Subject: 400 W servo motor for our machine axes

We build machines with many small positioning axes, and our present motors stick out too far behind the mounting plate. We need a flat AC servo motor with a built-in absolute encoder. We expect to take 20,000 a year. It is a middle-priced product: reliable, but with no money spent for show.

It must give 400 W, with 1.3 N m at 3000 rpm, 3.8 N m for short peaks, and up to 4500 rpm. Our amplifier is 200 V class and supplies 2.8 A continuously and 8.4 A at peak. It has the overload trip. The encoder resolves 17 bits and must keep count of whole turns with the power off. For this the amplifier offers 5 V, a 3.6 V battery and two RS-422 pairs. The axes need no holding brake.

The machine side is fixed: 80 mm square flange, 70 h7 spigot, four M6 screws on a 90 mm circle, and a 14 h6 shaft standing out 30 mm, with a 5 x 5 x 20 key and an M4 thread in its end. The fitter tightens the screws from behind with a straight key. Behind the mounting face we have 105 mm. Only the lead exits may pass the flange's outline, on one side and by no more than 20 mm. Mass: 2 kg at most.

Belts pull on the shaft's tip with 245 N sideways, and thrust reaches 98 N either way. We want a calculated bearing life of 20,000 hours at 3000 rpm under those loads.

The motor is bolted to an aluminium plate about 250 mm square, in air up to 40 °C. Coolant splashes it, so the body must meet IP65, the shaft's passage and the plugs excepted. Some shafts run into oily housings.

The maker machines, winds and assembles small motors. Dies and moulds may have two slides at most, and turned parts two lathe set-ups.

---

## What the belt, the amplifier and the plate ask

- **Torque.** The amplifier's 2.8 A must give 1.3 N m, so the winding needs at least 1.3 / 2.8 = 0.46 N m per ampere.
- **Belt pull.** The bearing centres lie 13 and 69.5 mm behind the mounting face, and the load 30 mm in front of it. The rear bearing carries 245 x 43 / 56.5 = 186 N and the front one 245 + 186 = 431 N.
- **Heat.** Nearly all of it leaves through the flange. I take 0.8 K/W for the plate, so each 10 W lost warms the frame by 8 K.

## Fitting a motor and an encoder into 105 mm

From the mounting face rearward come the front bearing (7.5 to 18.5 mm), stator (21 to 51), rear bearing (64.5 to 74.5), code disc (81.2) and the cover's end (92).

| Choice | Taken | Alternative, and why it loses |
|---|---|---|
| Winding | Twelve teeth, one coil each; coil ends stand 5.9 mm out of the core | Coils spanning a pole: 20 mm round at 26 mm radius. Crossing each other, their ends stand roughly 10 mm further out at both ends: about 112 mm in all |
| Front bearing | 6202 | 6002, about 5.6 kN: (5600/431)³ million turns is 12,000 h |
| Fixed bearing | Rear, beside the encoder | Front: the frame's length tolerance and growth enter the disc's gap |
| Angle sensing | Optical disc | Magnet on the shaft's end: one count is 9.9 seconds of arc, so an error of 0.1° is 36 counts |
| Housing | Flange, bearing boss and stator tube in one casting | Tube with a bolted flange: one more joint to centre and seal |

The body is a square just inside the flange, with a groove along each corner. A 10 mm M6 screw head has about 0.6 mm to the groove's walls, and a straight key runs down the groove to it.

## 1.3 N m from a 36 mm rotor

The core is 30 mm long and the air gap 0.5 mm. Rated torque asks for a shear of 1.3 / (2π x 0.018² x 0.030) = 21 kPa at the rotor's surface, and the peak for 62 kPa. That calls for neodymium magnets, eight poles of them.

Each tooth carries 66 turns of 0.63 mm wire, and four coils in series make a phase. I estimate 1.34 N m at the shaft at 2.8 A and 3.85 at 8.4 A, both still to be tested. At 4500 rpm the winding generates about 0.5 x 471 / √3 = 136 V between lines, or an estimated 149 V with cold magnets. Whether 200 V also covers the winding's resistive and inductive drop is to be worked out.

Twelve teeth and eight poles cog every 15°. The rotor therefore has two rows of magnets, turned 7.5° apart, so that the main ripple cancels. At 4500 rpm a 3.9 g magnet pulls outward with about 14 N. Glue holds it, and a glass-fibre wrap covers it.

A phase has 264 turns of about 90 mm, or 1.3 ohm cold and 1.73 hot. Copper loses 3 x 2.8² x 1.73 = 41 W. With an estimated 20 W of iron loss and drag, the frame reaches 40 + 61 x 0.8 = 89 °C. I estimate 102 °C in the winding, whose film and insulators are good for 130 °C. Epoxy fills the space round the coils and carries their heat to the frame.

## A steel core in an aluminium tube

Aluminium grows away from steel when hot. The stator is 0.05 to 0.16 mm larger than its seat when cold, and about 0.045 mm of that goes at 90 °C, so the loosest pair keeps an estimated 0.005 mm, too little to count on. The tightest strains the cold frame by 0.16 / 72, up to 158 MPa, about A380's yield. The stator's tolerance must narrow, or each seat be bored to match. Four pairs of ribs in the frame also take front insulator posts between them and key the stator against 3.8 N m.

## Shaft and bearings

The shaft is C45. A 15 mm seal track would end the 14 h6 seat 4.7 mm short of the mounting face, and pulley hubs would have to stop there. The 14 h6 therefore runs on beneath a 14 x 30 x 7 seal, to 5.8 mm behind the face. The highest nominal bending stress lies at its end: 245 N x 35.8 mm on 14 mm diameter gives 33 MPa, or 99 at a notch factor of 3; C45 bears about 250. At peak torque the key presses on the pulley with 3.8 / 0.007 = 543 N over 15 x 2 mm, or 18 MPa.

With 7.65 kN the front bearing lasts (7650/431)³ million turns, about 31,000 h. The rear 6201 also takes 98 N of thrust and 60 N from the wave washer. That makes an equivalent load of about 380 N, and some 32,000 h at 6.8 kN. A plate clamps its outer ring; the front ring slides.

## Reading 131,072 counts

The track lies at 16.5 mm radius, so an eccentricity of 0.003 mm is 38 seconds of arc, nearly four counts. The disc's bore is true to its tracks only within 0.01 mm, so the disc is centred on the turning shaft and then glued, and the remaining error is stored in a table. Two dowels locate the reading board. A small magnet on the hub switches two magnetic latches on the board, set at right angles: a single one could not tell which way the shaft turns. The processor counts turns from them on the battery.

## Coolant, oil and leads

A 1 mm O-ring in a 0.8 mm gap seals frame to bracket. A 1 mm gasket, stopped at 0.8 mm, seals bracket to cover. The gasket carries the encoder cable's grommet, and the two castings clamp the cable between them. The power leads rise through a potted outlet with its own rubber seal. A sprung lip seal faces the driven machine's oil. Phase leads run straight into fork terminals on a ring-shaped board; earth goes to a lug on the frame under the outlet's hood.

## How each piece is made

| Pieces | Material | Process, and what it asks |
|---|---|---|
| Frame, rear bracket, encoder cover | A380 | Die-cast and painted: draft, even walls, cored corners. Frame and bracket then turned |
| Laminations (60) | M400-50A, 0.5 mm | Stamped, bonded |
| Tooth insulators (24), outlet block | PBT-GF30 V0 | Moulded; two slides for the block's barbs |
| Encoder base | PBT-GF30 | Moulded, open and shut |
| Outlet cap | PA6 V0 | Moulded; two slides for latch windows |
| Gasket, wire seal | NBR | Compression-moulded |
| Shaft | C45 | Turned; seal track hardened, seats ground |
| Rotor cores (2) | Sintered steel | Pressed with a constant section |
| Balance rings (2) | Brass C260 | Stamped |
| Bearing retainer | S355 | Stamped, tapped |
| Encoder hub | 6061-T6 | Turned; bore and disc seat in one chucking |
| Connection and encoder boards | FR4 | Etched |

Bearings, lip seal, O-ring, magnets, glass disc, optics, chips, wire, resin, connectors and screws are bought.

## Assembly and service

1. Stack, insulate and wind the stator, and solder on its board.
2. Heat the frame to 160 °C and shrink it on.
3. Connect the earth lead, fit the outlet, connect the phase leads, test and pot; close the outlet.
4. Clamp the rear bearing in the bracket, press the bracket on the finished rotor, and guide both into the frame.
5. Slip the shaft seal over the keyway on a thin sleeve, and press it in.
6. Fit encoder base, light and hub; centre the disc; fit the board; store error table and zero.
7. Fit gasket, cable, cover and plugs.

The encoder board lifts off without desoldering, because the light's leads plug into it. A burnt winding means a new frame.

## Check against the brief

- **Torque, speed and amplifier currents:** to be tested. The estimated margins are only 3 % rated and 1 % at peak. If they fail, the core must be lengthened; 13 mm is free.
- **Length:** met, 92 of 105 mm.
- **Outline:** met by the outlet, 14.5 of 20 mm past the flange. The leads as drawn arch about 40 mm past it; whether they may is to be asked of the buyer.
- **Mass:** met, 1.7 of 2 kg.
- **Machine interface and screw access:** met. The 14 h6 seat runs past the mounting face, and a pulley hub has only to clear the spigot, which stands 3 mm out.
- **Bearing life:** met by calculation, 31,000 h at the worse bearing against 20,000. Grease life at 89 °C is to be tested.
- **Heat:** to be tested. The encoder's connector is rated 105 °C, 16 K above the estimate.
- **17 bits and turn count:** resolution met; accuracy, turn count and battery life to be tested.
- **IP65:** to be tested.
- **Oily housings:** not shown. With the frame at 89 °C, friction may take the NBR lip past 100 °C; its heat must be worked out, or the seal be FKM.
- **Slides and set-ups:** met; two slides at most, and two set-ups per turned part, one from each end.
- **Cost:** not costed; to be worked out for 20,000 a year.

Trade-offs I accept: the winding has no temperature sensor and relies on the amplifier's trip. The hub has no key, so it must be zeroed again if it is removed.

Still open, until the fit is changed: the stator's hot grip is small in the worst case, and gone if the frame runs 8 K hotter than estimated; ribs and resin must then hold the stator alone, which is to be tested.

design.py (build123d, millimetres) builds the pieces and their assembly, and ends with product, the parts list, where each made piece names the folder of its shop programs. Its other words: bodies: what moves as one, the first standing still; joins: how the copies of a body hold; joints: a tree, each at 0 in the pose drawn; flexible: thin and springy; cables: drawn only; order: each copy with the way it comes from, and how far; show: about six seconds of the product at work; stands: false if it is held, hung or bolted down; mounted: what a wall, door or bench holds; part_of: the larger machine; in_place: wound, tied or threaded where it sits; yearly: how many are made in a year; spec: the ratings, loads, sizes and flows of such a product; drives: what moves each axis; tools: tool points with their payload; tolerances: datums, sizes and fits that matter, by piece. Part 1 of 2:

FILE: design.py
"""Flat AC servo motor: 400 W, 1.3 N m at 3000 rpm, 80 mm flange, 17-bit absolute encoder.

Every piece lies along its own z, which points rearward; its y points to the face that the leads leave.
Names that end in _Z are measured from the mounting face.
"""

import math
from functools import cache

from build123d import *


# ---- Mounting faces: 80 mm servo flange, spigot 70 h7, shaft 14 h6 x 30
FLANGE, FLANGE_T, FLANGE_R = 80, 8, 7
MOUNT_PCD, MOUNT_HOLE = 90, 6.6
SPIGOT_D, SPIGOT_H = 69.985, 3
FACE_POCKET_D, FACE_POCKET_BORE, FACE_POCKET_Z, FACE_RIBS, FACE_RIB_T = 65, 38, 5, 8, 2.5

# ---- Body: a square with a groove along each corner, for the key of the mounting screws
BODY_HALF, FLAT_HALF, SIDE_HALF = 39, 25.6, 20.4  # at the frame's rear end
GROOVE_SLOPE, GROOVE_R, EDGE_R = 30, 4.5, 1
FRAME_L, BRACKET_L, GASKET_GAP, LENGTH = 65, 9.6, 0.8, 92
FRAME_DRAFT, BRACKET_DRAFT, COVER_DRAFT = 0.6, 1.5, 1.1
SEAM_GROW = 0.4  # the draft makes the body so much fuller at the gasket
BRACKET_Z = FRAME_L + BRACKET_L
COVER_Z = BRACKET_Z + GASKET_GAP
COVER_L = LENGTH - COVER_Z
SEAM_Z = BRACKET_Z + GASKET_GAP / 2
STOCK = 0.5  # on the castings' turned faces

# ---- Screws, all M3: tightened to 0.5 N m, those on plastic to 0.3
M3, M3_PITCH, M3_CLEAR, HEAD_BORE = 3, 0.5, 3.4, 6.2
WASHER_T, SPRING_WASHER_T = 0.5, 0.8
COVER_SCREW_X, COVER_SCREW_Y, COVER_SCREW_L = 35.5, 18.6, 20
CLAMP_SCREW_X, CLAMP_SCREW_Y, CLAMP_SCREW_L, CLAMP_SINK, CLAMP_THREAD = 7.5, 45, 12, 2.3, 6.5
FRAME_SCREW_X, FRAME_SCREW_Y, FRAME_SCREW_L, FRAME_SINK = 21.3, 34.8, 30, 4
RETAINER_SCREW_R, RETAINER_SCREW_L, RETAINER_SINK = 21, 12, 3
ENCODER_SCREW_R, ENCODER_SCREW_L = 25, 16
EARTH_SCREW_L, OUTLET_SCREW_L = 5, 6
DOWEL_AT, DOWEL_D, DOWEL_SLIP, DOWEL_L, DOWEL_IN = (36.6, 13), 2, 2.03, 8, 3
# Each thick corner is cored from both ends, and the frame screw's thread lies in the web between the two pins.
# The rear pin's pilot passes through the web into a socket in the front pin, so that each steadies the other
THREAD_WEB_Z, THREAD_WEB_T, REAR_PIN_D, PILOT_TIP_D = 40, 6.5, 5.4, 2.1
# Cored hollows in the mounting face, under the body's corners: pins (x, y, diameter, depth) in slots (first and last angle)
CORNER_PINS = [(FRAME_SCREW_X, FRAME_SCREW_Y, 7, THREAD_WEB_Z), (35, 18.4, 5, 17)]  # 2 mm of wall is left at the stator's seat
CORNER_SLOTS, CORNER_SLOT_R, CORNER_SLOT_W, CORNER_SLOT_Z = [(51, 71), (19, 39)], 38.3, 3.4, 5.5

# ---- Cable block: half on the bracket, half on the cover
BLOCK_TOP, BLOCK_HALF, BLOCK_FOOT_HALF, BLOCK_R, BLOCK_BLEND = 49.3, 13, 14.7, 1.5, 2.2
BLOCK_FRONT_Z, BLOCK_REAR_Z, BLOCK_CHAMFER, BLOCK_EDGE_R = 69.5, 83.3, 3.5, 0.4
EJECTOR_MARK_D = 3.4
BLOCK_CORES, BLOCK_CORE_DEEP = [(9.5, 38.8), (-9.5, 38.8)], 7.5  # cored hollows under the gasket
CABLE_D, CHANNEL_D, CHANNEL_END = 7.2, 8.8, 37
GRIP_RIBS, GRIP_RIB_H, GRIP_RIB_W = (40.5, 45.5), 0.3, 1  # in both halves of the channel: they bite through the grommet on any cable from 6.9 up

# ---- Cover
COVER_WALL, COVER_EDGE_R = 2, 0.7
POCKET_X, POCKET_Y, POCKET_R, POCKET_Z = 31.3, 15, 3.5, 86.5
LAND_D, CLAMP_LAND_D = 5.9, 5.2  # stops under the screws that hold the gasket's squeeze to 20 %
PAD_R, PAD_CORE_D, PAD_CORE_DEEP = 5.3, 5.6, 13  # hollow pads that press the gasket round the frame screws' heads
GASKET_T, GASKET_BORE, GROMMET_D = 1, 69, 9.2

# ---- Bearings and seals
SEAL_D, SEAL_W, SEAL_FLOOR_Z = 30, 7, 4.3
WEB_BORE, WAVE_Z, WAVE_H = 24, 5.8, 1.7
FRONT_BEARING, FRONT_RACE = (15, 35, 11), 21.4  # 6202: bore, outside, width
REAR_BEARING, REAR_RACE = (12, 32, 10), 18.4  # 6201
FRONT_BEARING_Z, REAR_BEARING_Z = WAVE_Z + WAVE_H, 64.5
FRONT_SEAT_D = FRONT_BEARING[1] + 0.01  # H6: the outer ring slides
REAR_SEAT_D = REAR_BEARING[1] + 0.01
BOSS_D, BOSS_FOOT_D, BOSS_Z, FRAME_FLOOR_Z = 38.8, 41.2, 16, 8.5  # the boss stays 1.5 from the coils
REGISTER_D, REGISTER_L = 73, 4  # the bracket's spigot in the frame
REGISTER_BORE, REGISTER_PLAY = 68.4, 0.03
LEAD_NOTCH_W, LEAD_NOTCH_Z = 16.5, 62.2  # in the register, over the potted leads
O_RING_BORE, O_RING_CORD, O_GROOVE_D, O_GROOVE_W, O_GROOVE_Z = 71, 1, 71.4, 1.3, 63.6
PLATFORM_D, PLATFORM_Z, PLATFORM_BORE = 67, 76.5, 26  # centres the cover and carries the encoder
BRACKET_WEB, BRACKET_HUB_D, BRACKET_BOSS_D, BRACKET_BOSS_Z, RIB_T = 3.5, 39, 7.5, 68.5, 2.5
CLAMP_NIP = 0.2  # the rear bearing stands so far proud of its bore: more than its width and the bore's depth can stray
RETAINER_T, RETAINER_D, RETAINER_BORE, RETAINER_LOBE, RETAINER_TIP = 3, 38, 26, 11, 25.5
LEAD_IN = 0.5

# ---- Stator: 12 teeth, one coil of 66 turns of 0.63 mm wire on each, four coils to a phase, in star, potted in the frame
TEETH, STATOR_D, STATOR_BORE, STACK_Z, STACK_L, SHEET_T = 12, 72, 37, 21, 30, 0.5
TOOTH_W, TIP_X, YOKE_X, SLOT_MOUTH, SLOT_R, SLOT_APEX_R = 5.6, 20, 32, 3, 0.3, 2
SHEETS = round(STACK_L / SHEET_T)
STACK_END_Z, STACK_MID_Z = STACK_Z + STACK_L, STACK_Z + STACK_L / 2
STATOR_SEAT_D, FRAME_BORE = STATOR_D - 0.09, 72.4  # shrink fit, of which 0.045 is left with the frame at 90 C; the way in
TOOTH_ANGLES = [(k + 0.5) * 360 / TEETH for k in range(TEETH)]
STATOR_TURN = -3.3  # puts the gap between two teeth's pins under the three phase leads
# One unbroken film lines each slot, mouth included. The way round its ends to the iron is 2 mm, and is filled with resin.
LINER_T, LINER_PLAY, LINER_OUT, LINER_R, LINER_MOUTH_X = 0.25, 0.05, 1.8, 0.25, 18.7
LINER_L = STACK_L + 2 * LINER_OUT
BRIDGE_H, WALL_T, PEG_X, PEG_HOLE, PEG_L = 2.3, 1.05, 33.5, 1.6, 2
INNER_WALL_W, INNER_WALL_H, OUTER_WALL_W, OUTER_WALL_H = 6.9, 3.9, 15.8, 6.2
POST_X, POST_W, POST_H = 34.5, 7, 4.4
KEY_RIBS, KEY_RIB_X, KEY_RIB_T, KEY_RIB_PLAY = 4, 33.6, 2, 0.35  # pairs of ribs in the frame take four front posts between them, and key the stator
PIN_X, PIN_Y, PIN_W, PIN_L, PIN_SINK = 33.2, 1.8, 0.7, 6, 2.4
PIN_D, PIN_SEAT_D = PIN_W * math.sqrt(2), 0.9  # the square pin's corners cut into its round seat
# Wound in layers of 16, 16, 14, 11, 7 and 2 turns, 0.68 over the enamel; a lane of 1.8 is left for the needle
WIRE_D, COIL_BUILD, COIL_KNEE_X = 0.63, (1.4, 3.6), 28.5  # the winding's depth at the tooth's tip, and from the knee to the root
RING_BOARD_D, RING_BOARD_BORE, RING_BOARD_T = 70.4, 42, 1.2
RING_BOARD_Z = STACK_END_Z + OUTER_WALL_H
RING_BOARD_TOP_Z = RING_BOARD_Z + RING_BOARD_T
PIN_HOLE, LEAD_HOLE = 1.2, 1.4
FORK_D, FORK_H, FORK_SLOT, FORK_YS = 2.3, 2.2, 1.2, {"U": 29.5, "W": 32.6, "V": 29.3}  # each phase lead runs straight into the slot of its fork terminal
POTTING_Z, POTTING_PAD_Y = 60.7, 26.3  # the resin covers the pins by 1.7; a higher pad covers terminals and leads

# ---- Rotor: 8 poles in two rows, staggered against cogging
POLES, ROWS, STAGGER = 8, 2, 7.5
ROTOR_D, WRAP_T = 36, 0.2
CORE_FLAT, CORE_BORE, CORE_L = 13.8, 18, STACK_L / ROWS
MAGNET_W, MAGNET_EDGE, GLUE_LINE = 11.2, 1.6, 0.05
MAGNET_PLAY = 0.3  # along the core: more than core and magnet can stray together
MAGNET_L = CORE_L - MAGNET_PLAY
BALANCE_D, BALANCE_BORE, BALANCE_T = 29, 18.15, 1.5

# ---- Shaft
SHAFT_D, SHAFT_OUT = 13.995, 30  # runs on beneath the seal, so that a pulley's hub can come up to the spigot
FRONT_JOURNAL_D, REAR_JOURNAL_D = FRONT_BEARING[0] + 0.005, REAR_BEARING[0] + 0.005  # k5
COLLAR_D, CORE_SEAT_D, NECK_D, STUB_D = 21, CORE_BORE + 0.028, 16, 7.995
COLLAR_Z, CORE_SEAT_Z = FRONT_BEARING_Z + FRONT_BEARING[2], STACK_Z - BALANCE_T
NECK_Z, STUB_Z, SHAFT_END_Z = STACK_END_Z + BALANCE_T + 1.5, 74.2, 79.3
RELIEF_W, RELIEF_DEEP = 0.8, 0.2
KEY_W, KEY_L, KEYWAY_DEEP, KEY_Z = 5, 20, 3, -17
KEYWAY_W = KEY_W - 0.02  # P9
TIP_THREAD, TIP_THREAD_L, STUB_THREAD_L, HUB_SCREW_L = 4, 15, 7.5, 8

# ---- Encoder
HUB_Z = REAR_BEARING_Z + REAR_BEARING[2]
HUB_D, HUB_BORE, HUB_FLOOR_T, HUB_FLANGE_D, HUB_FLANGE_T = 15, 8, 1.6, 21, 1.2
DISC_D, DISC_BORE, DISC_T, DISC_Z, TRACK_R = 40, 16, 1, 81.2, 16.5
DISC_PLAY, DISC_LAND_D, GLUE_BED = 0.4, 18, 0.15  # the disc rests on a land; round it, a bed of elastic glue takes up the hub's growth under the glass
TURN_MAGNET = (12, 6, 2)
BASE_D, BASE_WALL, BASE_BORE, BASE_POST_D = 58, 1.5, 17, 6.8
ENCODER_BOARD_Z, ENCODER_BOARD_T = 84.6, 1.2
# Two dowels in the bracket clock the base, and hold the board by a hole and a slot to 0.025, whatever the plastic posts do
BOARD_DOWEL_R, BOARD_DOWEL_ANGLE, BOARD_DOWEL_L, BOARD_DOWEL_HOLE, BOARD_SLOT_L = 25, 60, 14, 2.05, 2.7
LED_D, LED_H, LED_SEAT, LED_PITCH, LED_LEAD_X, LED_LEAD_D = 4.7, 3.2, 1, 2.54, 23.5, 0.46
LED_SOCKET_H, LED_LEAD_IN = 3, 2.3  # the light's leads plug into the board, which lifts off without desoldering
DETECTOR_W, DETECTOR_T, GRATING_T = 5, 1.4, 0.55
SOCKET, SOCKET_Y, INNER_PLUG, SIGNALS = (10, 5.35, 3.3), 24, (9, 5, 2.2), 8  # Molex Pico-Clasp, 1 mm pitch
TURN_SENSOR, TURN_SENSOR_X = (2.9, 2.4, 1.1), 2.2  # two, at right angles, so that they tell the way of turning
PROCESSOR, LINE_DRIVER, CHIP_Y = (7, 7, 0.9), (4.9, 6, 1.75), 12

# ---- Power outlet
OUTLET_Z, OUTLET_W, OUTLET_DEEP, OUTLET_TOP, OUTLET_SEAM, OUTLET_R = 59.7, 20, 9, 54.5, 48.5, 0.6
OUTLET_FOOT, OUTLET_SEAT_PLAY = BODY_HALF - 0.2, 0.25  # the block stands in a milled seat, which stays bare
LEAD_D, LEAD_PITCH = 2.2, 3.8
LATCH_X, LATCH_W, LATCH_H, LATCH_UP, LATCH_BARB, LATCH_PLAY = 5.3, 3, 1.6, 1.2, 0.4, 0.15
CAP_WALL, CAP_ROOF, CAP_SLOT_X, CAP_CHAMFER, PRY_NOTCH = 1, 1.3, 8.1, 0.9, (3.6, 0.6, 1.2)
WINDOW_W, WINDOW_DEEP, WINDOW_R = 18, 4.4, 1.3
# Ahead of the block, its foot takes a screw, and a hood covers the earth lug; distances from the row of leads
FOOT_AHEAD, FOOT_T, OUTLET_SCREW_AHEAD, EARTH_AHEAD = 10.3, 3, 7, 5.6
HOOD_W, HOOD_H, HOOD_WALL = 6.7, 4.9, 1.05
LUG_D, LUG_T, LUG_NECK, BARREL_D, BARREL_L, LUG_H = 5.7, 0.75, 2.8, 3.3, 4.8, 7
SEAL_POCKET, WIRE_SEAL_H, WIRE_SEAL_GRIP, WIRE_GRIP = (16, 4.8, 3.5), 2.2, 0.6, 0.2  # the seal is so much tight in its pocket, and on each wire; it fills 80 % of the pocket
SLEEVE_D = 6.8

# ---- Plugs
POWER_PLUG_AT, POWER_PITCH, POWER_PLUG_W = (89, -60, 4.8), 4.2, 9.6
ENCODER_PLUG_AT, SIGNAL_PITCH, SIGNAL_PLUG_W = (55.5, -50, 10), 4.2, 14
SHELL_W, SHELL_L, SHELL_NOSE = 20, 40, 12

# ---- Limits of the fits: under and over the size as drawn
SHAFT_LIMITS, SPIGOT_LIMITS = (-0.006, 0.005), (-0.015, 0.015)  # 14 h6 and 70 h7
JOURNAL_LIMITS, BEARING_SEAT_LIMITS = (-0.004, 0.004), (-0.01, 0.006)  # 15 and 12 k5; 35 and 32 H6
CORE_SEAT_LIMITS = (-0.005, 0.006)  # 18 r6, in the cores' H7
STATOR_LIMITS, STATOR_SEAT_LIMITS = (-0.03, 0.06), (-0.01, 0.01)
REGISTER_SEAT_LIMITS, REGISTER_LIMITS, O_GROOVE_LIMITS = (0, 0.019), (-0.01, 0.01), (-0.025, 0.025)  # the frame's side is 73 H6
BEARING_SEAT_POSITION, KEYWAY_FLANK_PLACE = 0.02, 0.014

ON_FLOOR = (Align.CENTER, Align.CENTER, Align.MIN)
HANGING = (Align.CENTER, Align.CENTER, Align.MAX)


def tan(degrees):
    return math.tan(math.radians(degrees))


def polar(radius, degrees):
    return radius * math.cos(math.radians(degrees)), radius * math.sin(math.radians(degrees))


def turned(place, degrees):
    return tuple(Vector(place).rotate(Axis.Z, degrees))[:2]


def four(x, y):
    return [(x, y), (-x, y), (-x, -y), (x, -y)]


MOUNT_HOLES = [polar(MOUNT_PCD / 2, 45 + 90 * k) for k in range(4)]
COVER_SCREWS = four(COVER_SCREW_X, COVER_SCREW_Y)
FRAME_SCREWS = four(FRAME_SCREW_X, FRAME_SCREW_Y)
CLAMP_SCREWS = [(side * CLAMP_SCREW_X, CLAMP_SCREW_Y) for side in (1, -1)]
RETAINER_ANGLES, ENCODER_ANGLES = (90, 210, 330), (30, 150, 270)
RETAINER_SCREWS = [polar(RETAINER_SCREW_R, a) for a in RETAINER_ANGLES]
ENCODER_SCREWS = [polar(ENCODER_SCREW_R, a) for a in ENCODER_ANGLES]
LANDS = [(COVER_SCREWS, LAND_D), (CLAMP_SCREWS, CLAMP_LAND_D)]
LEAD_XS = [(k - 1.5) * LEAD_PITCH for k in range(4)]
LEAD_PADS = {phase: (x, y) for x, (phase, y) in zip(LEAD_XS[1:], FORK_YS.items())}
EARTH_AT, OUTLET_SCREW_AT = (LEAD_XS[0], EARTH_AHEAD), (LEAD_XS[-1], OUTLET_SCREW_AHEAD)
OUTLET_BASE = (OUTLET_W + 0.2, OUTLET_DEEP + 0.2)
FOOT_L = FOOT_AHEAD + OUTLET_BASE[1] / 2
FOOT_MID = FOOT_AHEAD - FOOT_L / 2
BOARD_DOWELS = [polar(BOARD_DOWEL_R, BOARD_DOWEL_ANGLE + a) for a in (0, 180)]
COIL_ANGLES = [a + STATOR_TURN for a in TOOTH_ANGLES]
LED_PADS = [(LED_LEAD_X, side * LED_PITCH / 2) for side in (1, -1)]


# ======================================================== sketches that several pieces share
def rounded(corners):
    """A face through corners (x, y, radius)."""
    with BuildSketch() as sketch:
        Polygon(*[c[:2] for c in corners], align=None)
        for x, y, radius in corners:
            if radius:
                fillet(sketch.vertices().sort_by_distance((x, y, 0))[0], radius)
    face = sketch.face()
    return face if face.normal_at().Z > 0 else -face


def facing_down(z):
    return Plane((0, 0, z), (1, 0, 0), (0, 0, -1))


def half_section(points):
    """A face through points (radius, z), to be revolved about z."""
    return Plane.XZ * rounded([(*p, 0)[:3] for p in points])


def body_outline(grow, block=False):
    """The body's section, so much fuller than at the frame's rear end, with or without the cable block."""
    half, flat = BODY_HALF + grow, FLAT_HALF + grow
    side = SIDE_HALF + grow * tan(45 - GROOVE_SLOPE / 2)
    root = side + (half - flat) * tan(GROOVE_SLOPE)
    right = [(half, side, EDGE_R + grow), (flat, root, GROOVE_R - grow), (flat, half, EDGE_R + grow)]
    lug = [(BLOCK_FOOT_HALF, half, BLOCK_BLEND), (BLOCK_HALF, BLOCK_TOP, BLOCK_R)] if block else []
    upper = right + lug + [(-x, y, r) for x, y, r in reversed(right + lug)]
    lower = [(-x, -y, r) for x, y, r in right] + [(x, -y, r) for x, y, r in reversed(right)]
    return rounded(upper + lower)


def cable_channel(z):
    """The encoder cable's seat in the block, with its centre line at z."""
    r, crest = CHANNEL_D / 2, GRIP_RIB_W / 2
    rib = [(r, -crest - GRIP_RIB_H), (r - GRIP_RIB_H, -crest), (r - GRIP_RIB_H, crest), (r, crest + GRIP_RIB_H)]
    wall = [(r - 2, CHANNEL_END - 0.8), (r, CHANNEL_END), *[(x, y + along) for y in GRIP_RIBS for x, along in rib], (r, 2 * BLOCK_TOP)]
    with BuildPart() as channel:
        section = rounded([(*p, 0) for p in [(0, wall[0][1]), *wall, (0, wall[-1][1])]])
        revolve(Pos(0, 0, z) * section, Axis((0, 0, z), (0, 1, 0)))
    return channel.part


def top_face(height):
    """On the face that the leads leave, at the outlet: z points out, y forward."""
    return Plane((0, height, OUTLET_Z), (1, 0, 0), (0, 1, 0))


def drilled(d, deep, pitch):
    """A blind tapped hole from z = 0 down: thread, the core hole beyond it, and the drill's point."""
    core, bottom = (d - pitch) / 2, deep + 2 * pitch
    with BuildPart() as hole:
        revolve(half_section([(0, 0), (d / 2, 0), (d / 2, -deep), (core, -deep), (core, -bottom), (0, -bottom - core * tan(20))]), Axis.Z)
    return hole.part


def core_pin(d, deep):
    """A die's pin from z = 0 up, with the draft that its length asks for."""
    tip = d / 2 - deep * tan(0.2 + 9.5 / math.sqrt(deep))
    with BuildPart() as pin:
        revolve(half_section([(0, 0), (d / 2, 0), (tip, deep, 0.6), (0, deep)]), Axis.Z)
    return pin.part


def ring(outside, bore, high):
    with BuildPart() as part:
        with BuildSketch():
            Circle(outside / 2)
            Circle(bore / 2, mode=Mode.SUBTRACT)
        extrude(amount=high)
    return part.part


# ======================================================== housing
@cache
def frame_core():
    """The room that the die's long core leaves in the frame."""
    mouth, seat, floor = STATOR_SEAT_D / 2, FRONT_SEAT_D / 2 - 0.4, WAVE_Z + STOCK
    with BuildPart() as core:
        revolve(half_section([
            (0, WAVE_Z - STOCK), (WEB_BORE / 2 - 0.7, WAVE_Z - STOCK), (WEB_BORE / 2 - STOCK, floor), (seat - 0.4, floor, 0.8), (seat, BOSS_Z + STOCK),
            (BOSS_D / 2, BOSS_Z + STOCK), (BOSS_FOOT_D / 2, FRAME_FLOOR_Z, 1.5), (mouth - 1.2, FRAME_FLOOR_Z, 1.5),
            (mouth, FRAME_L + STOCK), (0, FRAME_L + STOCK)]), Axis.Z)
        high = STACK_Z - STOCK - FRAME_FLOOR_Z + 1
        lean = high * tan(2)
        with BuildSketch(Plane.XY.offset(FRAME_FLOOR_Z - 1)):
            with PolarLocations(KEY_RIB_X + 2.5, KEY_RIBS, COIL_ANGLES[1]):
                with GridLocations(0, POST_W + 2 * KEY_RIB_PLAY + KEY_RIB_T, 1, 2):
                    RectangleRounded(5 + 2 * lean, KEY_RIB_T + 2 * lean, 1)
        extrude(amount=high, taper=2, mode=Mode.SUBTRACT)
        fillet(core.edges(Select.NEW), 0.8)
    return core.part


def face_pockets():
    """The hollows between the ribs inside the spigot."""
    with BuildPart() as pockets:
        with BuildSketch(Plane.XY.offset(-SPIGOT_H - STOCK)) as sectors:
            Circle(FACE_POCKET_D / 2)
            Circle(FACE_POCKET_BORE / 2, mode=Mode.SUBTRACT)
            with PolarLocations(FACE_POCKET_D / 4, FACE_RIBS):
                Rectangle(FACE_POCKET_D / 2 + 1, FACE_RIB_T, mode=Mode.SUBTRACT)
            fillet(sectors.vertices(), 2.5)
        extrude(amount=FACE_POCKET_Z + SPIGOT_H + STOCK, taper=3.5)
        fillet(pockets.edges().group_by(Axis.Z)[-1], 1.5)
    return pockets.part


def corner_cores():
    """Pins and blades of the die's front half, which take the bulk out of the body's eight corners."""
    arcs = [CenterArc((0, 0), CORNER_SLOT_R, first, last - first).edge() for first, last in CORNER_SLOTS]
    with BuildPart() as pins:
        with BuildSketch(Plane.XY.offset(-STOCK)):
            with PolarLocations(0, 4):
                for arc in arcs:
                    SlotArc(arc, CORNER_SLOT_W)
        extrude(amount=CORNER_SLOT_Z + STOCK, taper=4)
        fillet(pins.edges().group_by(Axis.Z)[-1], 0.8)
        for x, y, d, deep in CORNER_PINS:
            with Locations(*[(*p, -STOCK) for p in four(x, y)]):
                add(core_pin(d, deep + STOCK))
    return pins.part


@cache
def frame_casting():
    """Flange, bearing boss and stator tube in one die casting, parted at the back of the flange."""
    front = -SPIGOT_H - STOCK
    with BuildPart() as casting:
        with BuildSketch(facing_down(FLANGE_T)):
            RectangleRounded(FLANGE, FLANGE, FLANGE_R)
        extrude(amount=FLANGE_T + STOCK, taper=1.5)
        tube = body_outline(round((FRAME_L - FLANGE_T) * tan(FRAME_DRAFT), 2))
        extrude(Pos(0, 0, FLANGE_T) * tube, FRAME_L - FLANGE_T + STOCK, taper=FRAME_DRAFT)
        with Locations((0, 0, front)):
            Cone(SPIGOT_D / 2 + 0.4, SPIGOT_D / 2 + 0.6, SPIGOT_H, align=ON_FLOOR)
        add(frame_core(), mode=Mode.SUBTRACT)
        # cored seal bore; the skin behind it is the gate
        revolve(half_section([(0, front), (SEAL_D / 2 - 0.35, front), (SEAL_D / 2 - 0.7, SEAL_FLOOR_Z - STOCK, 0.8), (0, SEAL_FLOOR_Z - STOCK)]), Axis.Z, mode=Mode.SUBTRACT)
        add(face_pockets(), mode=Mode.SUBTRACT)
        add(corner_cores(), mode=Mode.SUBTRACT)
        with Locations(*[Location((x, y, FRAME_L + STOCK), (180, 0, 0)) for x, y in FRAME_SCREWS]):
            add(core_pin(REAR_PIN_D, FRAME_L + STOCK - THREAD_WEB_Z - THREAD_WEB_T), mode=Mode.SUBTRACT)
        with Locations(*[(x, y, THREAD_WEB_Z) for x, y in FRAME_SCREWS]):
            Cone(PILOT_TIP_D / 2, (M3 - M3_PITCH) / 2, THREAD_WEB_T, align=ON_FLOOR, mode=Mode.SUBTRACT)
        with Locations(*[(x, y, -STOCK) for x, y in MOUNT_HOLES]):
            Cone(MOUNT_HOLE / 2 - 0.15, MOUNT_HOLE / 2 - 0.65, FLANGE_T + STOCK, align=ON_FLOOR, mode=Mode.SUBTRACT)
    return casting.part


# The two turned contours (radius, z), each from the open end inward
FRAME_FRONT = [(FLANGE, 0), (SPIGOT_D / 2, 0), (SPIGOT_D / 2, -SPIGOT_H + LEAD_IN), (SPIGOT_D / 2 - LEAD_IN, -SPIGOT_H)]
FRAME_SEAL_BORE = [(SEAL_D / 2 + 0.3, -SPIGOT_H), (SEAL_D / 2, -SPIGOT_H + 0.8), (SEAL_D / 2, SEAL_FLOOR_Z), (WEB_BORE / 2, SEAL_FLOOR_Z), (WEB_BORE / 2, WAVE_Z + STOCK)]
FRAME_STATOR_BORE = [
    (REGISTER_D / 2 + 0.3, FRAME_L), (REGISTER_D / 2, FRAME_L - 0.6), (REGISTER_D / 2, FRAME_L - REGISTER_L - 0.3), (FRAME_BORE / 2, FRAME_L - REGISTER_L - 0.9),
    (FRAME_BORE / 2, STACK_END_Z + 1.5), (STATOR_SEAT_D / 2, STACK_END_Z + 0.5), (STATOR_SEAT_D / 2, STACK_Z), (STATOR_SEAT_D / 2 - 1.5, STACK_Z)]
FRAME_BEARING_BORE = [(BOSS_D / 2 + 1, BOSS_Z), (FRONT_SEAT_D / 2 + LEAD_IN, BOSS_Z), (FRONT_SEAT_D / 2, BOSS_Z - LEAD_IN), (FRONT_SEAT_D / 2, WAVE_Z), (WEB_BORE / 2 - 1, WAVE_Z)]


def make_frame():
    with BuildPart() as frame:
        add(frame_casting())
        # mounting face, spigot and seal bore
        revolve(half_section([(0, -5), (FLANGE, -5), *FRAME_FRONT, *FRAME_SEAL_BORE, (0, WAVE_Z + STOCK)]), Axis.Z, mode=Mode.SUBTRACT)
        # rear face, register, stator seat and bearing bore
        inside = [*FRAME_STATOR_BORE, (BOSS_D / 2 + 1, STACK_Z), *FRAME_BEARING_BORE, (0, WAVE_Z)]
        revolve(half_section([(0, FRAME_L + 2), (FLANGE, FRAME_L + 2), (FLANGE, FRAME_L), *inside]), Axis.Z, mode=Mode.SUBTRACT)
        with Locations(*MOUNT_HOLES):
            Cylinder(MOUNT_HOLE / 2, FLANGE_T, align=ON_FLOOR, mode=Mode.SUBTRACT)
        with Locations(*[(x, y, THREAD_WEB_Z - 1) for x, y in FRAME_SCREWS]):
            Cylinder(M3 / 2, THREAD_WEB_T + 2, align=ON_FLOOR, mode=Mode.SUBTRACT)
        with Locations((*DOWEL_AT, FRAME_L)):
            add(drilled(DOWEL_D, DOWEL_IN + 0.5, 0.3), mode=Mode.SUBTRACT)
        # seat and window for the power outlet, and the threads for its screw and the earth screw
        with BuildSketch(top_face(OUTLET_FOOT)):
            with Locations((0, FOOT_MID)):
                RectangleRounded(OUTLET_BASE[0] + 2 * OUTLET_SEAT_PLAY, FOOT_L + 2 * OUTLET_SEAT_PLAY, WINDOW_R)
        extrude(amount=2, mode=Mode.SUBTRACT)
        with BuildSketch(top_face(OUTLET_FOOT)):
            RectangleRounded(WINDOW_W, WINDOW_DEEP, WINDOW_R)
            with Locations(EARTH_AT, OUTLET_SCREW_AT):
                Circle(M3 / 2)
        extrude(amount=-6, mode=Mode.SUBTRACT)
    return frame.part


# The bracket's z = 0 is its face on the frame
PLATFORM, BRACKET_FLOOR = PLATFORM_Z - FRAME_L, PLATFORM_Z - FRAME_L - BRACKET_WEB
HUB_FACE, REAR_SHOULDER = REAR_BEARING_Z - FRAME_L + CLAMP_NIP, HUB_Z - FRAME_L
O_GROOVE = O_GROOVE_Z - FRAME_L


def bracket_core():
    """The room on the bracket's motor side, round its hub, bosses and ribs."""
    front, seat = -REGISTER_L - STOCK, REAR_SEAT_D / 2 - 0.4
    floor = facing_down(BRACKET_FLOOR + 0.5)
    with BuildPart() as core:
        revolve(half_section([
            (0, front), (REGISTER_BORE / 2, front), (REGISTER_BORE / 2 - 0.65, BRACKET_FLOOR), (BRACKET_HUB_D / 2 + 0.5, BRACKET_FLOOR),
            (BRACKET_HUB_D / 2, HUB_FACE - STOCK), (seat, HUB_FACE - STOCK), (seat - 0.4, REAR_SHOULDER - STOCK, 0.8),
            (PLATFORM_BORE / 2 - STOCK, REAR_SHOULDER - STOCK), (PLATFORM_BORE / 2 - 0.7, PLATFORM - 1), (0, PLATFORM - 1)]), Axis.Z)
        for places, top in ((RETAINER_SCREWS, HUB_FACE - STOCK), (ENCODER_SCREWS, BRACKET_BOSS_Z - FRAME_L)):
            with Locations(*[(x, y, top) for x, y in places]):
                high = floor.origin.Z - top
                Cone(BRACKET_BOSS_D / 2, BRACKET_BOSS_D / 2 + high * tan(3), high, align=ON_FLOOR, mode=Mode.SUBTRACT)
        with BuildSketch(floor) as ribs:
            with PolarLocations((BRACKET_HUB_D + REGISTER_BORE) / 4, 6, 30):
                Rectangle((REGISTER_BORE - BRACKET_HUB_D) / 2 + 1, RIB_T + 0.4)
        extrude(ribs.sketch, 4, taper=4, mode=Mode.SUBTRACT)
        fillet(core.edges().filter_by_position(Axis.Z, BRACKET_FLOOR - 0.01, BRACKET_FLOOR + 0.01), 0.8)
    return core.part


@cache
def bracket_casting():
    """Rear bearing plate with the front half of the cable block, parted at its rear face."""
    back = BRACKET_L + STOCK
    with BuildPart() as casting:
        extrude(-(Pos(0, 0, back) * body_outline(SEAM_GROW, block=True)), back + STOCK, taper=BRACKET_DRAFT)
        with BuildSketch(Plane.YZ):  # the block's front slopes down to the frame
            slope = BLOCK_CHAMFER / (BLOCK_FRONT_Z - FRAME_L)
            Polygon((BLOCK_TOP - BLOCK_CHAMFER - slope, -1), (BLOCK_TOP + slope, -1), (BLOCK_TOP + slope, BLOCK_FRONT_Z - FRAME_L + 1), align=None)
        extrude(amount=BLOCK_FOOT_HALF, both=True, mode=Mode.SUBTRACT)
        # register and platform, each with a blend at its foot
        for r, foot, top in ((REGISTER_D / 2, -STOCK, -REGISTER_L - STOCK), (PLATFORM_D / 2, back, PLATFORM + STOCK)):
            revolve(half_section([(0, back / 2), (r + 1.5, back / 2), (r + 1.5, foot), (r + 0.55, foot, 0.7), (r + 0.35, top), (0, top)]), Axis.Z)
        add(bracket_core(), mode=Mode.SUBTRACT)
        with BuildSketch(Plane.XZ):
            with Locations((0, LEAD_NOTCH_Z - FRAME_L)):
                Trapezoid(LEAD_NOTCH_W + 2, 3, 90 - math.degrees(math.atan(1 / 3)), align=(Align.CENTER, Align.MAX))
        extrude(amount=-BODY_HALF, mode=Mode.SUBTRACT)
        add(cable_channel(SEAM_Z - FRAME_L), mode=Mode.SUBTRACT)
        # the screws' holes are cored, to take the bulk out of the corners
        with Locations(*[(x, y, BRACKET_L - FRAME_SINK + STOCK) for x, y in FRAME_SCREWS]):
            Cone(HEAD_BORE / 2 - 0.6, HEAD_BORE / 2 - 0.3, FRAME_SINK, align=ON_FLOOR, mode=Mode.SUBTRACT)
            Cone(M3_CLEAR / 2 - 0.1, M3_CLEAR / 2 - 0.42, back - FRAME_SINK + STOCK, align=HANGING, mode=Mode.SUBTRACT)
        with Locations(*[(x, y, back) for x, y in COVER_SCREWS]):
            Cone((M3 - M3_PITCH) / 2, 0.95, back + STOCK, align=HANGING, mode=Mode.SUBTRACT)
        with Locations(*[(x, y, back) for x, y in BLOCK_CORES]):
            Cone(1.6, 2.1, BLOCK_CORE_DEEP, align=HANGING, mode=Mode.SUBTRACT)
    return casting.part


REGISTER_R = (REGISTER_D - REGISTER_PLAY) / 2
BRACKET_FRONT = [(FLANGE, 0), (REGISTER_R, 0), (REGISTER_R, -REGISTER_L + LEAD_IN), (REGISTER_R - LEAD_IN, -REGISTER_L)]
BRACKET_BORE = [
    (RETAINER_SCREW_R + 5, HUB_FACE), (REAR_SEAT_D / 2 + LEAD_IN, HUB_FACE), (REAR_SEAT_D / 2, HUB_FACE + LEAD_IN), (REAR_SEAT_D / 2, REAR_SHOULDER),
    (PLATFORM_BORE / 2, REAR_SHOULDER), (PLATFORM_BORE / 2, PLATFORM + 1)]
BRACKET_REAR = [(PLATFORM_D / 2 - 0.3, PLATFORM), (PLATFORM_D / 2, PLATFORM - 0.3), (PLATFORM_D / 2, BRACKET_L), (FLANGE, BRACKET_L)]


def make_rear_bracket():
    with BuildPart() as bracket:
        add(bracket_casting())
        # joint face, register and bearing bore
        inside = [(RETAINER_SCREW_R + 5, -REGISTER_L), *BRACKET_BORE, (0, PLATFORM + 1)]
        revolve(half_section([(0, -6), (FLANGE, -6), *BRACKET_FRONT, *inside]), Axis.Z, mode=Mode.SUBTRACT)
        with Locations((0, 0, O_GROOVE - O_GROOVE_W / 2)):
            add(ring(REGISTER_D + 1, O_GROOVE_D, O_GROOVE_W), mode=Mode.SUBTRACT)
        # encoder platform and gasket face
        revolve(half_section([(0, PLATFORM), *BRACKET_REAR, (FLANGE, PLATFORM + 2), (0, PLATFORM + 2)]), Axis.Z, mode=Mode.SUBTRACT)
        with Locations(*[(x, y, BRACKET_L) for x, y in FRAME_SCREWS]):
            CounterBoreHole(M3_CLEAR / 2, HEAD_BORE / 2, FRAME_SINK, BRACKET_L)
        with Locations(*[(x, y, PLATFORM) for x, y in RETAINER_SCREWS]):
            CounterBoreHole(M3_CLEAR / 2, HEAD_BORE / 2, RETAINER_SINK, PLATFORM + 1)
        with Locations(*COVER_SCREWS, *ENCODER_SCREWS):
            Cylinder(M3 / 2, PLATFORM, align=ON_FLOOR, mode=Mode.SUBTRACT)
        with Locations(*BOARD_DOWELS):
            Cylinder(DOWEL_D / 2, PLATFORM, align=ON_FLOOR, mode=Mode.SUBTRACT)
        with Locations(*[(x, y, BRACKET_L) for x, y in CLAMP_SCREWS]):
            add(drilled(M3, CLAMP_THREAD, M3_PITCH), mode=Mode.SUBTRACT)
        with Locations(Location((*DOWEL_AT, 0), (180, 0, 0))):  # blind, so that no water gets behind the gasket
            add(drilled(DOWEL_SLIP, DOWEL_L - DOWEL_IN + 0.5, 0.3), mode=Mode.SUBTRACT)
    return bracket.part


def cover_room():
    """The hollow of the cover. Its four screw bosses stand round the bracket's platform."""
    with BuildSketch() as mouth:
        half, pad_x = BODY_HALF + SEAM_GROW - COVER_WALL, FRAME_SCREW_X - PAD_R
        boss_x, boss_y = POCKET_X - COVER_WALL, POCKET_Y - COVER_WALL
        floor = lambda x: SIDE_HALF - COVER_WALL + (BODY_HALF - x) * tan(GROOVE_SLOPE)
        right = [(half, boss_y, 1.4), (boss_x, boss_y, 5), (boss_x, floor(boss_x), 1.4), (pad_x, floor(pad_x), 4), (pad_x, half, 1.4)]
        upper = right + [(-x, y, r) for x, y, r in reversed(right)]
        add(rounded(upper + [(-x, -y, r) for x, y, r in upper]))
    with BuildPart() as room:
        extrude(mouth.sketch, COVER_L - COVER_WALL, taper=2)
        fillet(room.faces().sort_by(Axis.Z)[-1].edges(), 0.8)
        with Locations(*FRAME_SCREWS):
            add(core_pin(PAD_CORE_D, PAD_CORE_DEEP))
    return room.part


@cache
def make_encoder_cover():
    """z = 0 is its face on the gasket."""
    block_l, pocket_floor = BLOCK_REAR_Z - COVER_Z, POCKET_Z - COVER_Z
    with BuildPart() as cover:
        extrude(body_outline(SEAM_GROW, block=True), COVER_L, taper=COVER_DRAFT)
        # the block ends short of the rear face, in a blend
        top = lambda z: BODY_HALF + SEAM_GROW - z * tan(COVER_DRAFT)
        step = rounded([
            (top(COVER_L + 1), COVER_L + 1, 0), (top(block_l), block_l, 1.5), (BLOCK_TOP - block_l * tan(COVER_DRAFT) + 1, block_l, 0), (BLOCK_TOP + 1, COVER_L + 1, 0)])
        extrude(Plane.YZ * step, FLAT_HALF - 3, both=True, mode=Mode.SUBTRACT)
        block_back = cover.edges().filter_by_position(Axis.Z, block_l - 0.01, block_l + 0.01)
        fillet(block_back.filter_by_position(Axis.Y, CLAMP_SCREW_Y - 2, BLOCK_TOP), BLOCK_EDGE_R)
        with BuildSketch(facing_down(COVER_L)):  # pockets for the screws' heads
            with Locations(*four(POCKET_X + 10, POCKET_Y + 10)):
                RectangleRounded(20, 20, POCKET_R)
        extrude(amount=COVER_L - pocket_floor, taper=2, mode=Mode.SUBTRACT)
        fillet(cover.faces().sort_by(Axis.Z)[-1].edges(), COVER_EDGE_R)
        add(cover_room(), mode=Mode.SUBTRACT)
        add(cable_channel(SEAM_Z - COVER_Z), mode=Mode.SUBTRACT)
        for places, d in LANDS:
            with Locations(*places):
                Cone(d / 2 - 0.05, d / 2, GASKET_GAP, align=HANGING)
        # cored screw holes, narrowest where the pins meet
        for places, seat in ((COVER_SCREWS, pocket_floor), (CLAMP_SCREWS, block_l - CLAMP_SINK)):
            half = (seat + GASKET_GAP) / 2
            with Locations(*[(x, y, seat - half) for x, y in places]):
                Cone(M3_CLEAR / 2, M3_CLEAR / 2 + half * tan(2.2), half, align=ON_FLOOR, mode=Mode.SUBTRACT)
                Cone(M3_CLEAR / 2 + half * tan(2.2), M3_CLEAR / 2, half, align=HANGING, mode=Mode.SUBTRACT)
        with Locations(*[(x, y, block_l - CLAMP_SINK) for x, y in CLAMP_SCREWS]):
            Cone(HEAD_BORE / 2 - 0.15, HEAD_BORE / 2 + 0.1, CLAMP_SINK + 2, align=ON_FLOOR, mode=Mode.SUBTRACT)
        with Locations((0, CLAMP_SCREW_Y, block_l - 0.2)):
            Cone(EJECTOR_MARK_D / 2 - 0.05, EJECTOR_MARK_D / 2, 0.2, align=ON_FLOOR, mode=Mode.SUBTRACT)
    return cover.part


def make_cover_gasket():
    """Flat gasket with the encoder cable's grommet moulded on; z = 0 is its middle."""
    along_cable = Plane((0, CHANNEL_END + 0.2, 0), (1, 0, 0), (0, 1, 0))
    with BuildPart() as gasket:
        with BuildSketch():
            add(body_outline(SEAM_GROW, block=True))
            Circle(GASKET_BORE / 2, mode=Mode.SUBTRACT)
            for places, d in LANDS:
                with Locations(*places):
                    Circle(d / 2 + 0.05, mode=Mode.SUBTRACT)
        extrude(amount=GASKET_T / 2, both=True)
        with BuildSketch(along_cable):
            Circle(GROMMET_D / 2)
        extrude(amount=BLOCK_TOP - CHANNEL_END - 0.8)
        with BuildSketch(along_cable):
            Circle(CABLE_D / 2)
        extrude(amount=BLOCK_TOP - CHANNEL_END + 1, both=True, mode=Mode.SUBTRACT)
    return gasket.part


def retainer_outline():
    """Corners (x, y, radius) of the three-lobed plate."""
    corners = []
    for a in RETAINER_ANGLES:
        for along, across, radius in ((RETAINER_TIP, -RETAINER_LOBE / 2, 4), (RETAINER_TIP, RETAINER_LOBE / 2, 4)):
            x, y = polar(math.hypot(along, across), a + math.degrees(math.atan2(across, along)))
            corners.append((x, y, radius))
        corners.append((*polar(RETAINER_D / 2 + 1, a + 60), 20))
    return corners


def make_bearing_retainer():
    with BuildPart() as retainer:
        with BuildSketch():
            add(rounded(retainer_outline()))
            Circle(RETAINER_BORE / 2, mode=Mode.SUBTRACT)
            with Locations(*RETAINER_SCREWS):
                Circle(M3 / 2, mode=Mode.SUBTRACT)
        extrude(amount=RETAINER_T)
    return retainer.part


# ======================================================== stator
def slot_wall(inset, mouth_x, lip_r=0, corner_r=0, apex_r=0):
    """Corners (x, y, radius) round the slot whose middle lies along x, so far inside its iron."""
    half = 180 / TEETH
    tip, flank, yoke, mouth = TIP_X + inset, TOOTH_W / 2 + inset, YOKE_X - inset, SLOT_MOUTH / 2 - inset
    slant = math.cos(math.radians(half))
    on_tooth = ((tip, tip * tan(half) - mouth / slant, lip_r), (tip, flank, corner_r), (yoke, flank, corner_r))
    side = [(mouth_x, -mouth, 0), *[(*turned((x, y), -half), r) for x, y, r in on_tooth]]
    return [*side, (yoke / slant, 0, apex_r), *[(x, -y, r) for x, y, r in reversed(side)]]


def slot_outline(angle):
    """Corners (x, y, radius) of the slot whose middle lies at that angle."""
    return [(*turned((x, y), angle), r) for x, y, r in slot_wall(0, STATOR_BORE / 2 - 1.5, 0, SLOT_R, SLOT_APEX_R)]


SLOT_ANGLES = [a - 180 / TEETH for a in TOOTH_ANGLES]
PEG_PLACES = [polar(PEG_X, a) for a in TOOTH_ANGLES]


def make_stator_lamination():
    with BuildPart() as sheet:
        with BuildSketch():
            Circle(STATOR_D / 2)
            Circle(STATOR_BORE / 2, mode=Mode.SUBTRACT)
            add([rounded(slot_outline(a)) for a in SLOT_ANGLES], mode=Mode.SUBTRACT)
            with Locations(*PEG_PLACES):  # for the stacking jig's pins, and then the insulators' pegs
                Circle(PEG_HOLE / 2, mode=Mode.SUBTRACT)
        extrude(amount=SHEET_T)
    return sheet.part


LINER_BACK = slot_wall(LINER_PLAY, LINER_MOUTH_X, LINER_R, LINER_R + LINER_T, SLOT_APEX_R + LINER_T)
LINER_FACE = slot_wall(LINER_PLAY + LINER_T, LINER_MOUTH_X, LINER_R + LINER_T, LINER_R, SLOT_APEX_R)


def make_slot_liner():
    """Film, cut and creased off the roll as it is pushed into the slot. x is radial from the motor's axis; z = 0 is the middle of the stack."""
    with BuildPart() as liner:
        extrude(rounded(LINER_BACK + LINER_FACE[::-1]), LINER_L / 2, both=True)
    return liner.part


PIN_PLACES = [(PIN_X, side * PIN_Y) for side in (1, -1)]
# The insulator's two walls and its terminal post: x from, x to, width, height
INSULATOR_WALLS = [(TIP_X - WALL_T, TIP_X, INNER_WALL_W, INNER_WALL_H), (YOKE_X, YOKE_X + WALL_T, OUTER_WALL_W, OUTER_WALL_H), (YOKE_X + 0.5, POST_X, POST_W, POST_H)]


def make_tooth_insulator():
    """Caps one end of a tooth, and backs the ends of two liners. x is radial from the motor's axis; z = 0 lies on the end of the stack."""
    half = TOOTH_W / 2
    with BuildPart() as insulator:
        bridge = rounded([(-half, 0, 0), (half, 0, 0), (half, BRIDGE_H, 0.4), (-half, BRIDGE_H, 0.4)])
        extrude(Plane.YZ.offset(TIP_X - 0.5) * bridge, YOKE_X - TIP_X + 1)
        for start, end, wide, high in INSULATOR_WALLS:
            with BuildSketch():
                with Locations(((start + end) / 2, 0)):
                    Rectangle(end - start, wide)
            extrude(amount=high, taper=0.6)
        with Locations((PEG_X, 0, 0)):
            Cone(PEG_HOLE / 2 - 0.15, PEG_HOLE / 2 - 0.05, PEG_L, align=HANGING)
        with Locations(*[(x, y, POST_H) for x, y in PIN_PLACES]):
            Cylinder(PIN_SEAT_D / 2, PIN_SINK, align=HANGING, mode=Mode.SUBTRACT)
            Box(3 * WALL_T, PIN_D + 2 * WIRE_D + 0.15, OUTER_WALL_H, align=ON_FLOOR, mode=Mode.SUBTRACT)  # gaps for the coil's two ends
    return insulator.part


LINED = LINER_PLAY + LINER_T
COIL_EYE = (TOOTH_W + 2 * LINED, STACK_L + 2 * BRIDGE_H, BRIDGE_H - LINER_OUT)  # width, length, corner radius


def winding(first_x, last_x, grow=0):
    """The outside of a coil, from the tooth's tip to its root; z = 0 is the middle of the stack."""
    wide, long, corner = COIL_EYE
    with BuildPart() as body:
        for x, build in ((first_x, COIL_BUILD[0] + grow), (COIL_KNEE_X, COIL_BUILD[1] + grow)):
            with BuildSketch(Plane.YZ.offset(x)) as section:
                RectangleRounded(wide + 2 * build, long + 2 * build, build + corner)
        loft()
        extrude(section.sketch, last_x - COIL_KNEE_X)
    return body.part


def make_coil():
    """Wound on its tooth; both ends are wrapped twice round the pins."""
    root = YOKE_X - LINED - 0.02
    with BuildPart() as coil:
        add(winding(TIP_X + LINED + 0.02, root))
        with BuildSketch(Plane.YZ):
            RectangleRounded(*COIL_EYE)
        extrude(amount=YOKE_X, mode=Mode.SUBTRACT)
        for x, y in PIN_PLACES:
            with Locations((x, y, STACK_L / 2 + POST_H + WIRE_D + 0.05)):
                with Locations(Location((-PIN_D / 2, 0, 0), (0, -90, 0))):
                    Cylinder(WIRE_D / 2, x - root + 0.5, align=ON_FLOOR)
                Cylinder(PIN_D / 2 + WIRE_D, 2 * WIRE_D)
                Cylinder(PIN_D / 2, 2 * WIRE_D, mode=Mode.SUBTRACT)
    return coil.part


def make_terminal_pin():
    with BuildPart() as pin:
        Box(PIN_W, PIN_W, PIN_L, align=ON_FLOOR)
        chamfer(pin.edges().filter_by(Plane.XY), 0.15)
    return pin.part


def tooth_pins(k):
    """Where the start and the finish of coil k stand."""
    return [turned(p, COIL_ANGLES[k]) for p in PIN_PLACES]


def make_connection_board():
    with BuildPart() as board:
        with BuildSketch():
            Circle(RING_BOARD_D / 2)
            Circle(RING_BOARD_BORE / 2, mode=Mode.SUBTRACT)
            with Locations(*[p for k in range(TEETH) for p in tooth_pins(k)]):
                Circle(PIN_HOLE / 2, mode=Mode.SUBTRACT)
            with Locations(*LEAD_PADS.values()):
                Circle(LEAD_HOLE / 2, mode=Mode.SUBTRACT)
        extrude(amount=RING_BOARD_T)
    return board.part


def make_lead_terminal():
    """Fork terminal; z = 0 lies on the board, and the slot runs along y."""
    with BuildPart() as terminal:
        Cylinder(FORK_D / 2, FORK_H, align=ON_FLOOR)
        Cylinder(LEAD_HOLE / 2 - 0.05, RING_BOARD_T, align=HANGING)
        with Locations((0, 0, OUTLET_Z - FORK_SLOT / 2 - RING_BOARD_TOP_Z)):
            Box(FORK_SLOT, 2 * FORK_D, FORK_H, align=ON_FLOOR, mode=Mode.SUBTRACT)
    return terminal.part

def wound_tooth():
    """The room that a coil with its two insulators and its pins takes in the resin."""
    with BuildPart() as room:
        add(winding(TIP_X - 0.1, YOKE_X + 0.1, 0.03))
        for start, end, wide, high in INSULATOR_WALLS:
            with Locations(((start + end) / 2, 0, 0)):
                Box(end - start + 0.2, wide + 0.06, STACK_L + 2 * high + 0.06)
        with Locations(*[(x, y, STACK_L / 2) for x, y in PIN_PLACES]):
            Cylinder(PIN_D / 2 + WIRE_D + 0.1, OUTER_WALL_H + 0.1, align=ON_FLOOR)
            Cylinder(PIN_HOLE / 2, POST_H - PIN_SINK + PIN_L + 0.05, align=ON_FLOOR)
    return room.part


def make_potting():
    """Filled epoxy, cast under vacuum round a mandrel and under a lid: one body from the frame's floor, through the slots and the window, up into the outlet."""
    # what soaks into the coils and under the earth lug's hood is left undrawn
    bore, pad_z = STATOR_BORE / 2 + 0.05, OUTLET_Z + WINDOW_DEEP / 2
    with BuildPart() as potting:
        # round the front coil ends
        add(frame_core())
        with Locations((0, 0, FRAME_FLOOR_Z - 1)):
            add(ring(STATOR_D, 2 * bore, STACK_Z - FRAME_FLOOR_Z + 1), mode=Mode.INTERSECT)
        # round the rear coil ends and the board
        revolve(half_section([(bore, STACK_END_Z), (STATOR_SEAT_D / 2, STACK_END_Z), *FRAME_STATOR_BORE[5:3:-1], (FRAME_BORE / 2, POTTING_Z), (bore, POTTING_Z)]), Axis.Z)
        # in the slots, inside the liners
        for corners, mode in ((slot_wall(-0.1, LINER_MOUTH_X - 0.05), Mode.SUBTRACT), (LINER_FACE, Mode.ADD)):
            with BuildSketch(Plane.XY.offset(STACK_MID_Z)):
                with PolarLocations(0, TEETH, STATOR_TURN):
                    add(rounded(corners))
            extrude(amount=LINER_L / 2 + 0.03, both=True, mode=mode)
        # over the leads, through the window, and up the outlet
        with Locations((0, POTTING_PAD_Y, pad_z)):
            Box(WIRE_WAY[0], OUTLET_FOOT - POTTING_PAD_Y, WINDOW_DEEP, align=(Align.CENTER, Align.MIN, Align.MAX))
        add(top_face(OUTLET_FOOT) * wire_way(SEAL_SEAT - RESIN_BELOW_SEAT))
        # less all that lies in it
        with Locations((0, 0, STACK_MID_Z)):
            with PolarLocations(0, TEETH, COIL_ANGLES[0]):
                add(wound_tooth(), mode=Mode.SUBTRACT)
        with Locations((0, 0, RING_BOARD_Z - 0.02)):
            add(ring(RING_BOARD_D + 0.1, RING_BOARD_BORE - 0.1, RING_BOARD_T + 0.04), mode=Mode.SUBTRACT)
        for x, y in LEAD_PADS.values():
            with Locations((x, y, RING_BOARD_Z)):
                Cylinder(FORK_D / 2 + 0.05, RING_BOARD_T + FORK_H + 0.05, align=ON_FLOOR, mode=Mode.SUBTRACT)
            with Locations(top_face(y).location * Pos(x, 0)):
                Cylinder(LEAD_D / 2, OUTLET_TOP, align=ON_FLOOR, mode=Mode.SUBTRACT)
        with Locations(top_face(OUTLET_FOOT - 0.05).location * Pos(LEAD_XS[0], 0)):
            Cylinder(LEAD_D / 2, OUTLET_TOP, align=ON_FLOOR, mode=Mode.SUBTRACT)
            with Locations((0, 1)):
                Box(BARREL_D + 0.1, BARREL_D + 2.1, LUG_H + 0.1, align=ON_FLOOR, mode=Mode.SUBTRACT)
    return potting.part


# ======================================================== rotor
def relief(d, z0):
    return [(d / 2, z0), (d / 2 - RELIEF_DEEP, z0), (d / 2 - RELIEF_DEEP, z0 + RELIEF_W), (d / 2, z0 + RELIEF_W)]


def make_shaft():
    """z = 0 lies in the mounting face."""
    tip, seat, journal, stub = SHAFT_D / 2, CORE_SEAT_D / 2, REAR_JOURNAL_D / 2, STUB_D / 2
    with BuildPart() as shaft:
        revolve(half_section([
            (0, -SHAFT_OUT), (tip - LEAD_IN, -SHAFT_OUT), (tip, -SHAFT_OUT + LEAD_IN), (tip, WAVE_Z), (FRONT_JOURNAL_D / 2, WAVE_Z + 1),
            *relief(FRONT_JOURNAL_D, COLLAR_Z - RELIEF_W)[:3], (COLLAR_D / 2, COLLAR_Z), (COLLAR_D / 2, CORE_SEAT_Z), (seat, CORE_SEAT_Z),
            (seat, NECK_Z - 1), (seat - 0.4, NECK_Z), (NECK_D / 2, NECK_Z), (NECK_D / 2, REAR_BEARING_Z), *relief(REAR_JOURNAL_D, REAR_BEARING_Z)[1:],
            (journal, STUB_Z - LEAD_IN), (journal - 0.3, STUB_Z), (stub, STUB_Z), (stub, SHAFT_END_Z - 0.3), (stub - 0.3, SHAFT_END_Z), (0, SHAFT_END_Z)]), Axis.Z)
        with Locations(Location((0, 0, -SHAFT_OUT), (180, 0, 0))):
            add(drilled(TIP_THREAD, TIP_THREAD_L, 0.7), mode=Mode.SUBTRACT)
            Cone(TIP_THREAD / 2, TIP_THREAD / 2 + 0.5, 0.5 / tan(30), align=HANGING, mode=Mode.SUBTRACT)
        with Locations((0, 0, SHAFT_END_Z)):
            add(drilled(M3, STUB_THREAD_L, M3_PITCH), mode=Mode.SUBTRACT)
            Cone(M3 / 2, M3 / 2 + 0.4, 0.4 / tan(30), align=HANGING, mode=Mode.SUBTRACT)
        with BuildSketch(Plane.XZ.offset(KEYWAY_DEEP - tip)):
            with Locations((0, KEY_Z)):
                SlotOverall(KEY_L, KEYWAY_W, rotation=90)
        extrude(amount=-KEYWAY_DEEP, mode=Mode.SUBTRACT)
    return shaft.part


def core_outline():
    """Eight flats for the magnets."""
    with BuildSketch() as outline:
        RegularPolygon(CORE_FLAT, POLES, major_radius=False, rotation=180 / POLES)
        fillet(outline.vertices(), 1)
    return outline.sketch


def make_rotor_core():
    with BuildPart() as core:
        extrude(core_outline(), CORE_L)
        Hole(CORE_BORE / 2)
        chamfer(core.faces().sort_by(Axis.Z)[0].inner_wires()[0].edges(), 0.3)
    return core.part


def make_magnet():
    """Crowned segment; x is radial from the motor's axis."""
    foot, half = CORE_FLAT + GLUE_LINE, MAGNET_W / 2
    with BuildPart() as magnet:
        with BuildSketch() as loaf:
            with BuildLine():
                Polyline((foot + MAGNET_EDGE, half), (foot, half), (foot, -half), (foot + MAGNET_EDGE, -half))
                ThreePointArc((foot + MAGNET_EDGE, -half), (ROTOR_D / 2 - WRAP_T, 0), (foot + MAGNET_EDGE, half))
            make_face()
            chamfer(loaf.vertices().group_by(Axis.X)[0], 0.2)
        extrude(amount=MAGNET_L)
    return magnet.part


def make_magnet_wrap():
    return ring(ROTOR_D, ROTOR_D - 2 * WRAP_T, STACK_L)


def make_balance_ring():
    return ring(BALANCE_D, BALANCE_BORE, BALANCE_T)


def make_key():
    with BuildPart() as key:
        with BuildSketch():
            SlotOverall(KEY_L, KEY_W)
        extrude(amount=KEY_W)
        chamfer(key.edges().filter_by(Plane.XY), 0.3)
    return key.part


BALL_D, RACEWAY = 5.95, 1.1


def ball_circle(race):
    return race / 2 - RACEWAY + BALL_D / 2


def inner_ring(sizes, race):
    bore, _, wide = sizes
    with BuildPart() as part:
        revolve(half_section([(bore / 2, 0, 0.6), (race / 2, 0), (race / 2, wide), (bore / 2, wide, 0.6)]), Axis.Z)
        with Locations((0, 0, wide / 2)):
            Torus(ball_circle(race), BALL_D / 2 + 0.01, mode=Mode.SUBTRACT)
    return part.part


def outer_ring(sizes, race):
    # with both seals, and the row of balls as one ring
    _, outside, wide = sizes
    rim, lip, sunk, seal = outside / 2, ball_circle(race) + BALL_D / 2 - RACEWAY, 0.3, 1.3
    near = [(lip, seal), (race / 2 + 0.05, seal), (race / 2 + 0.05, sunk), (lip, sunk), (lip, 0), (rim, 0, 0.6)]
    with BuildPart() as part:
        revolve(half_section(near + [(r, wide - z, *rest) for r, z, *rest in reversed(near)]), Axis.Z)
        with Locations((0, 0, wide / 2)):
            Torus(ball_circle(race), BALL_D / 2)
    return part.part


def make_wave_washer():
    """Three waves, 34.6 x 29 x 0.4, at its fitted height; free it is 3 high, so it presses with 60 N."""
    wave = (WAVE_H - 0.4) / 2
    rim = lambda r: Edge.make_spline([(*polar(r, a), wave + wave * math.cos(math.radians(3 * a))) for a in range(0, 360, 10)], periodic=True)
    with BuildPart() as washer:
        extrude(Face.make_surface_from_curves(rim(29 / 2), rim(34.6 / 2)), amount=0.4, dir=(0, 0, 1))
    return washer.part
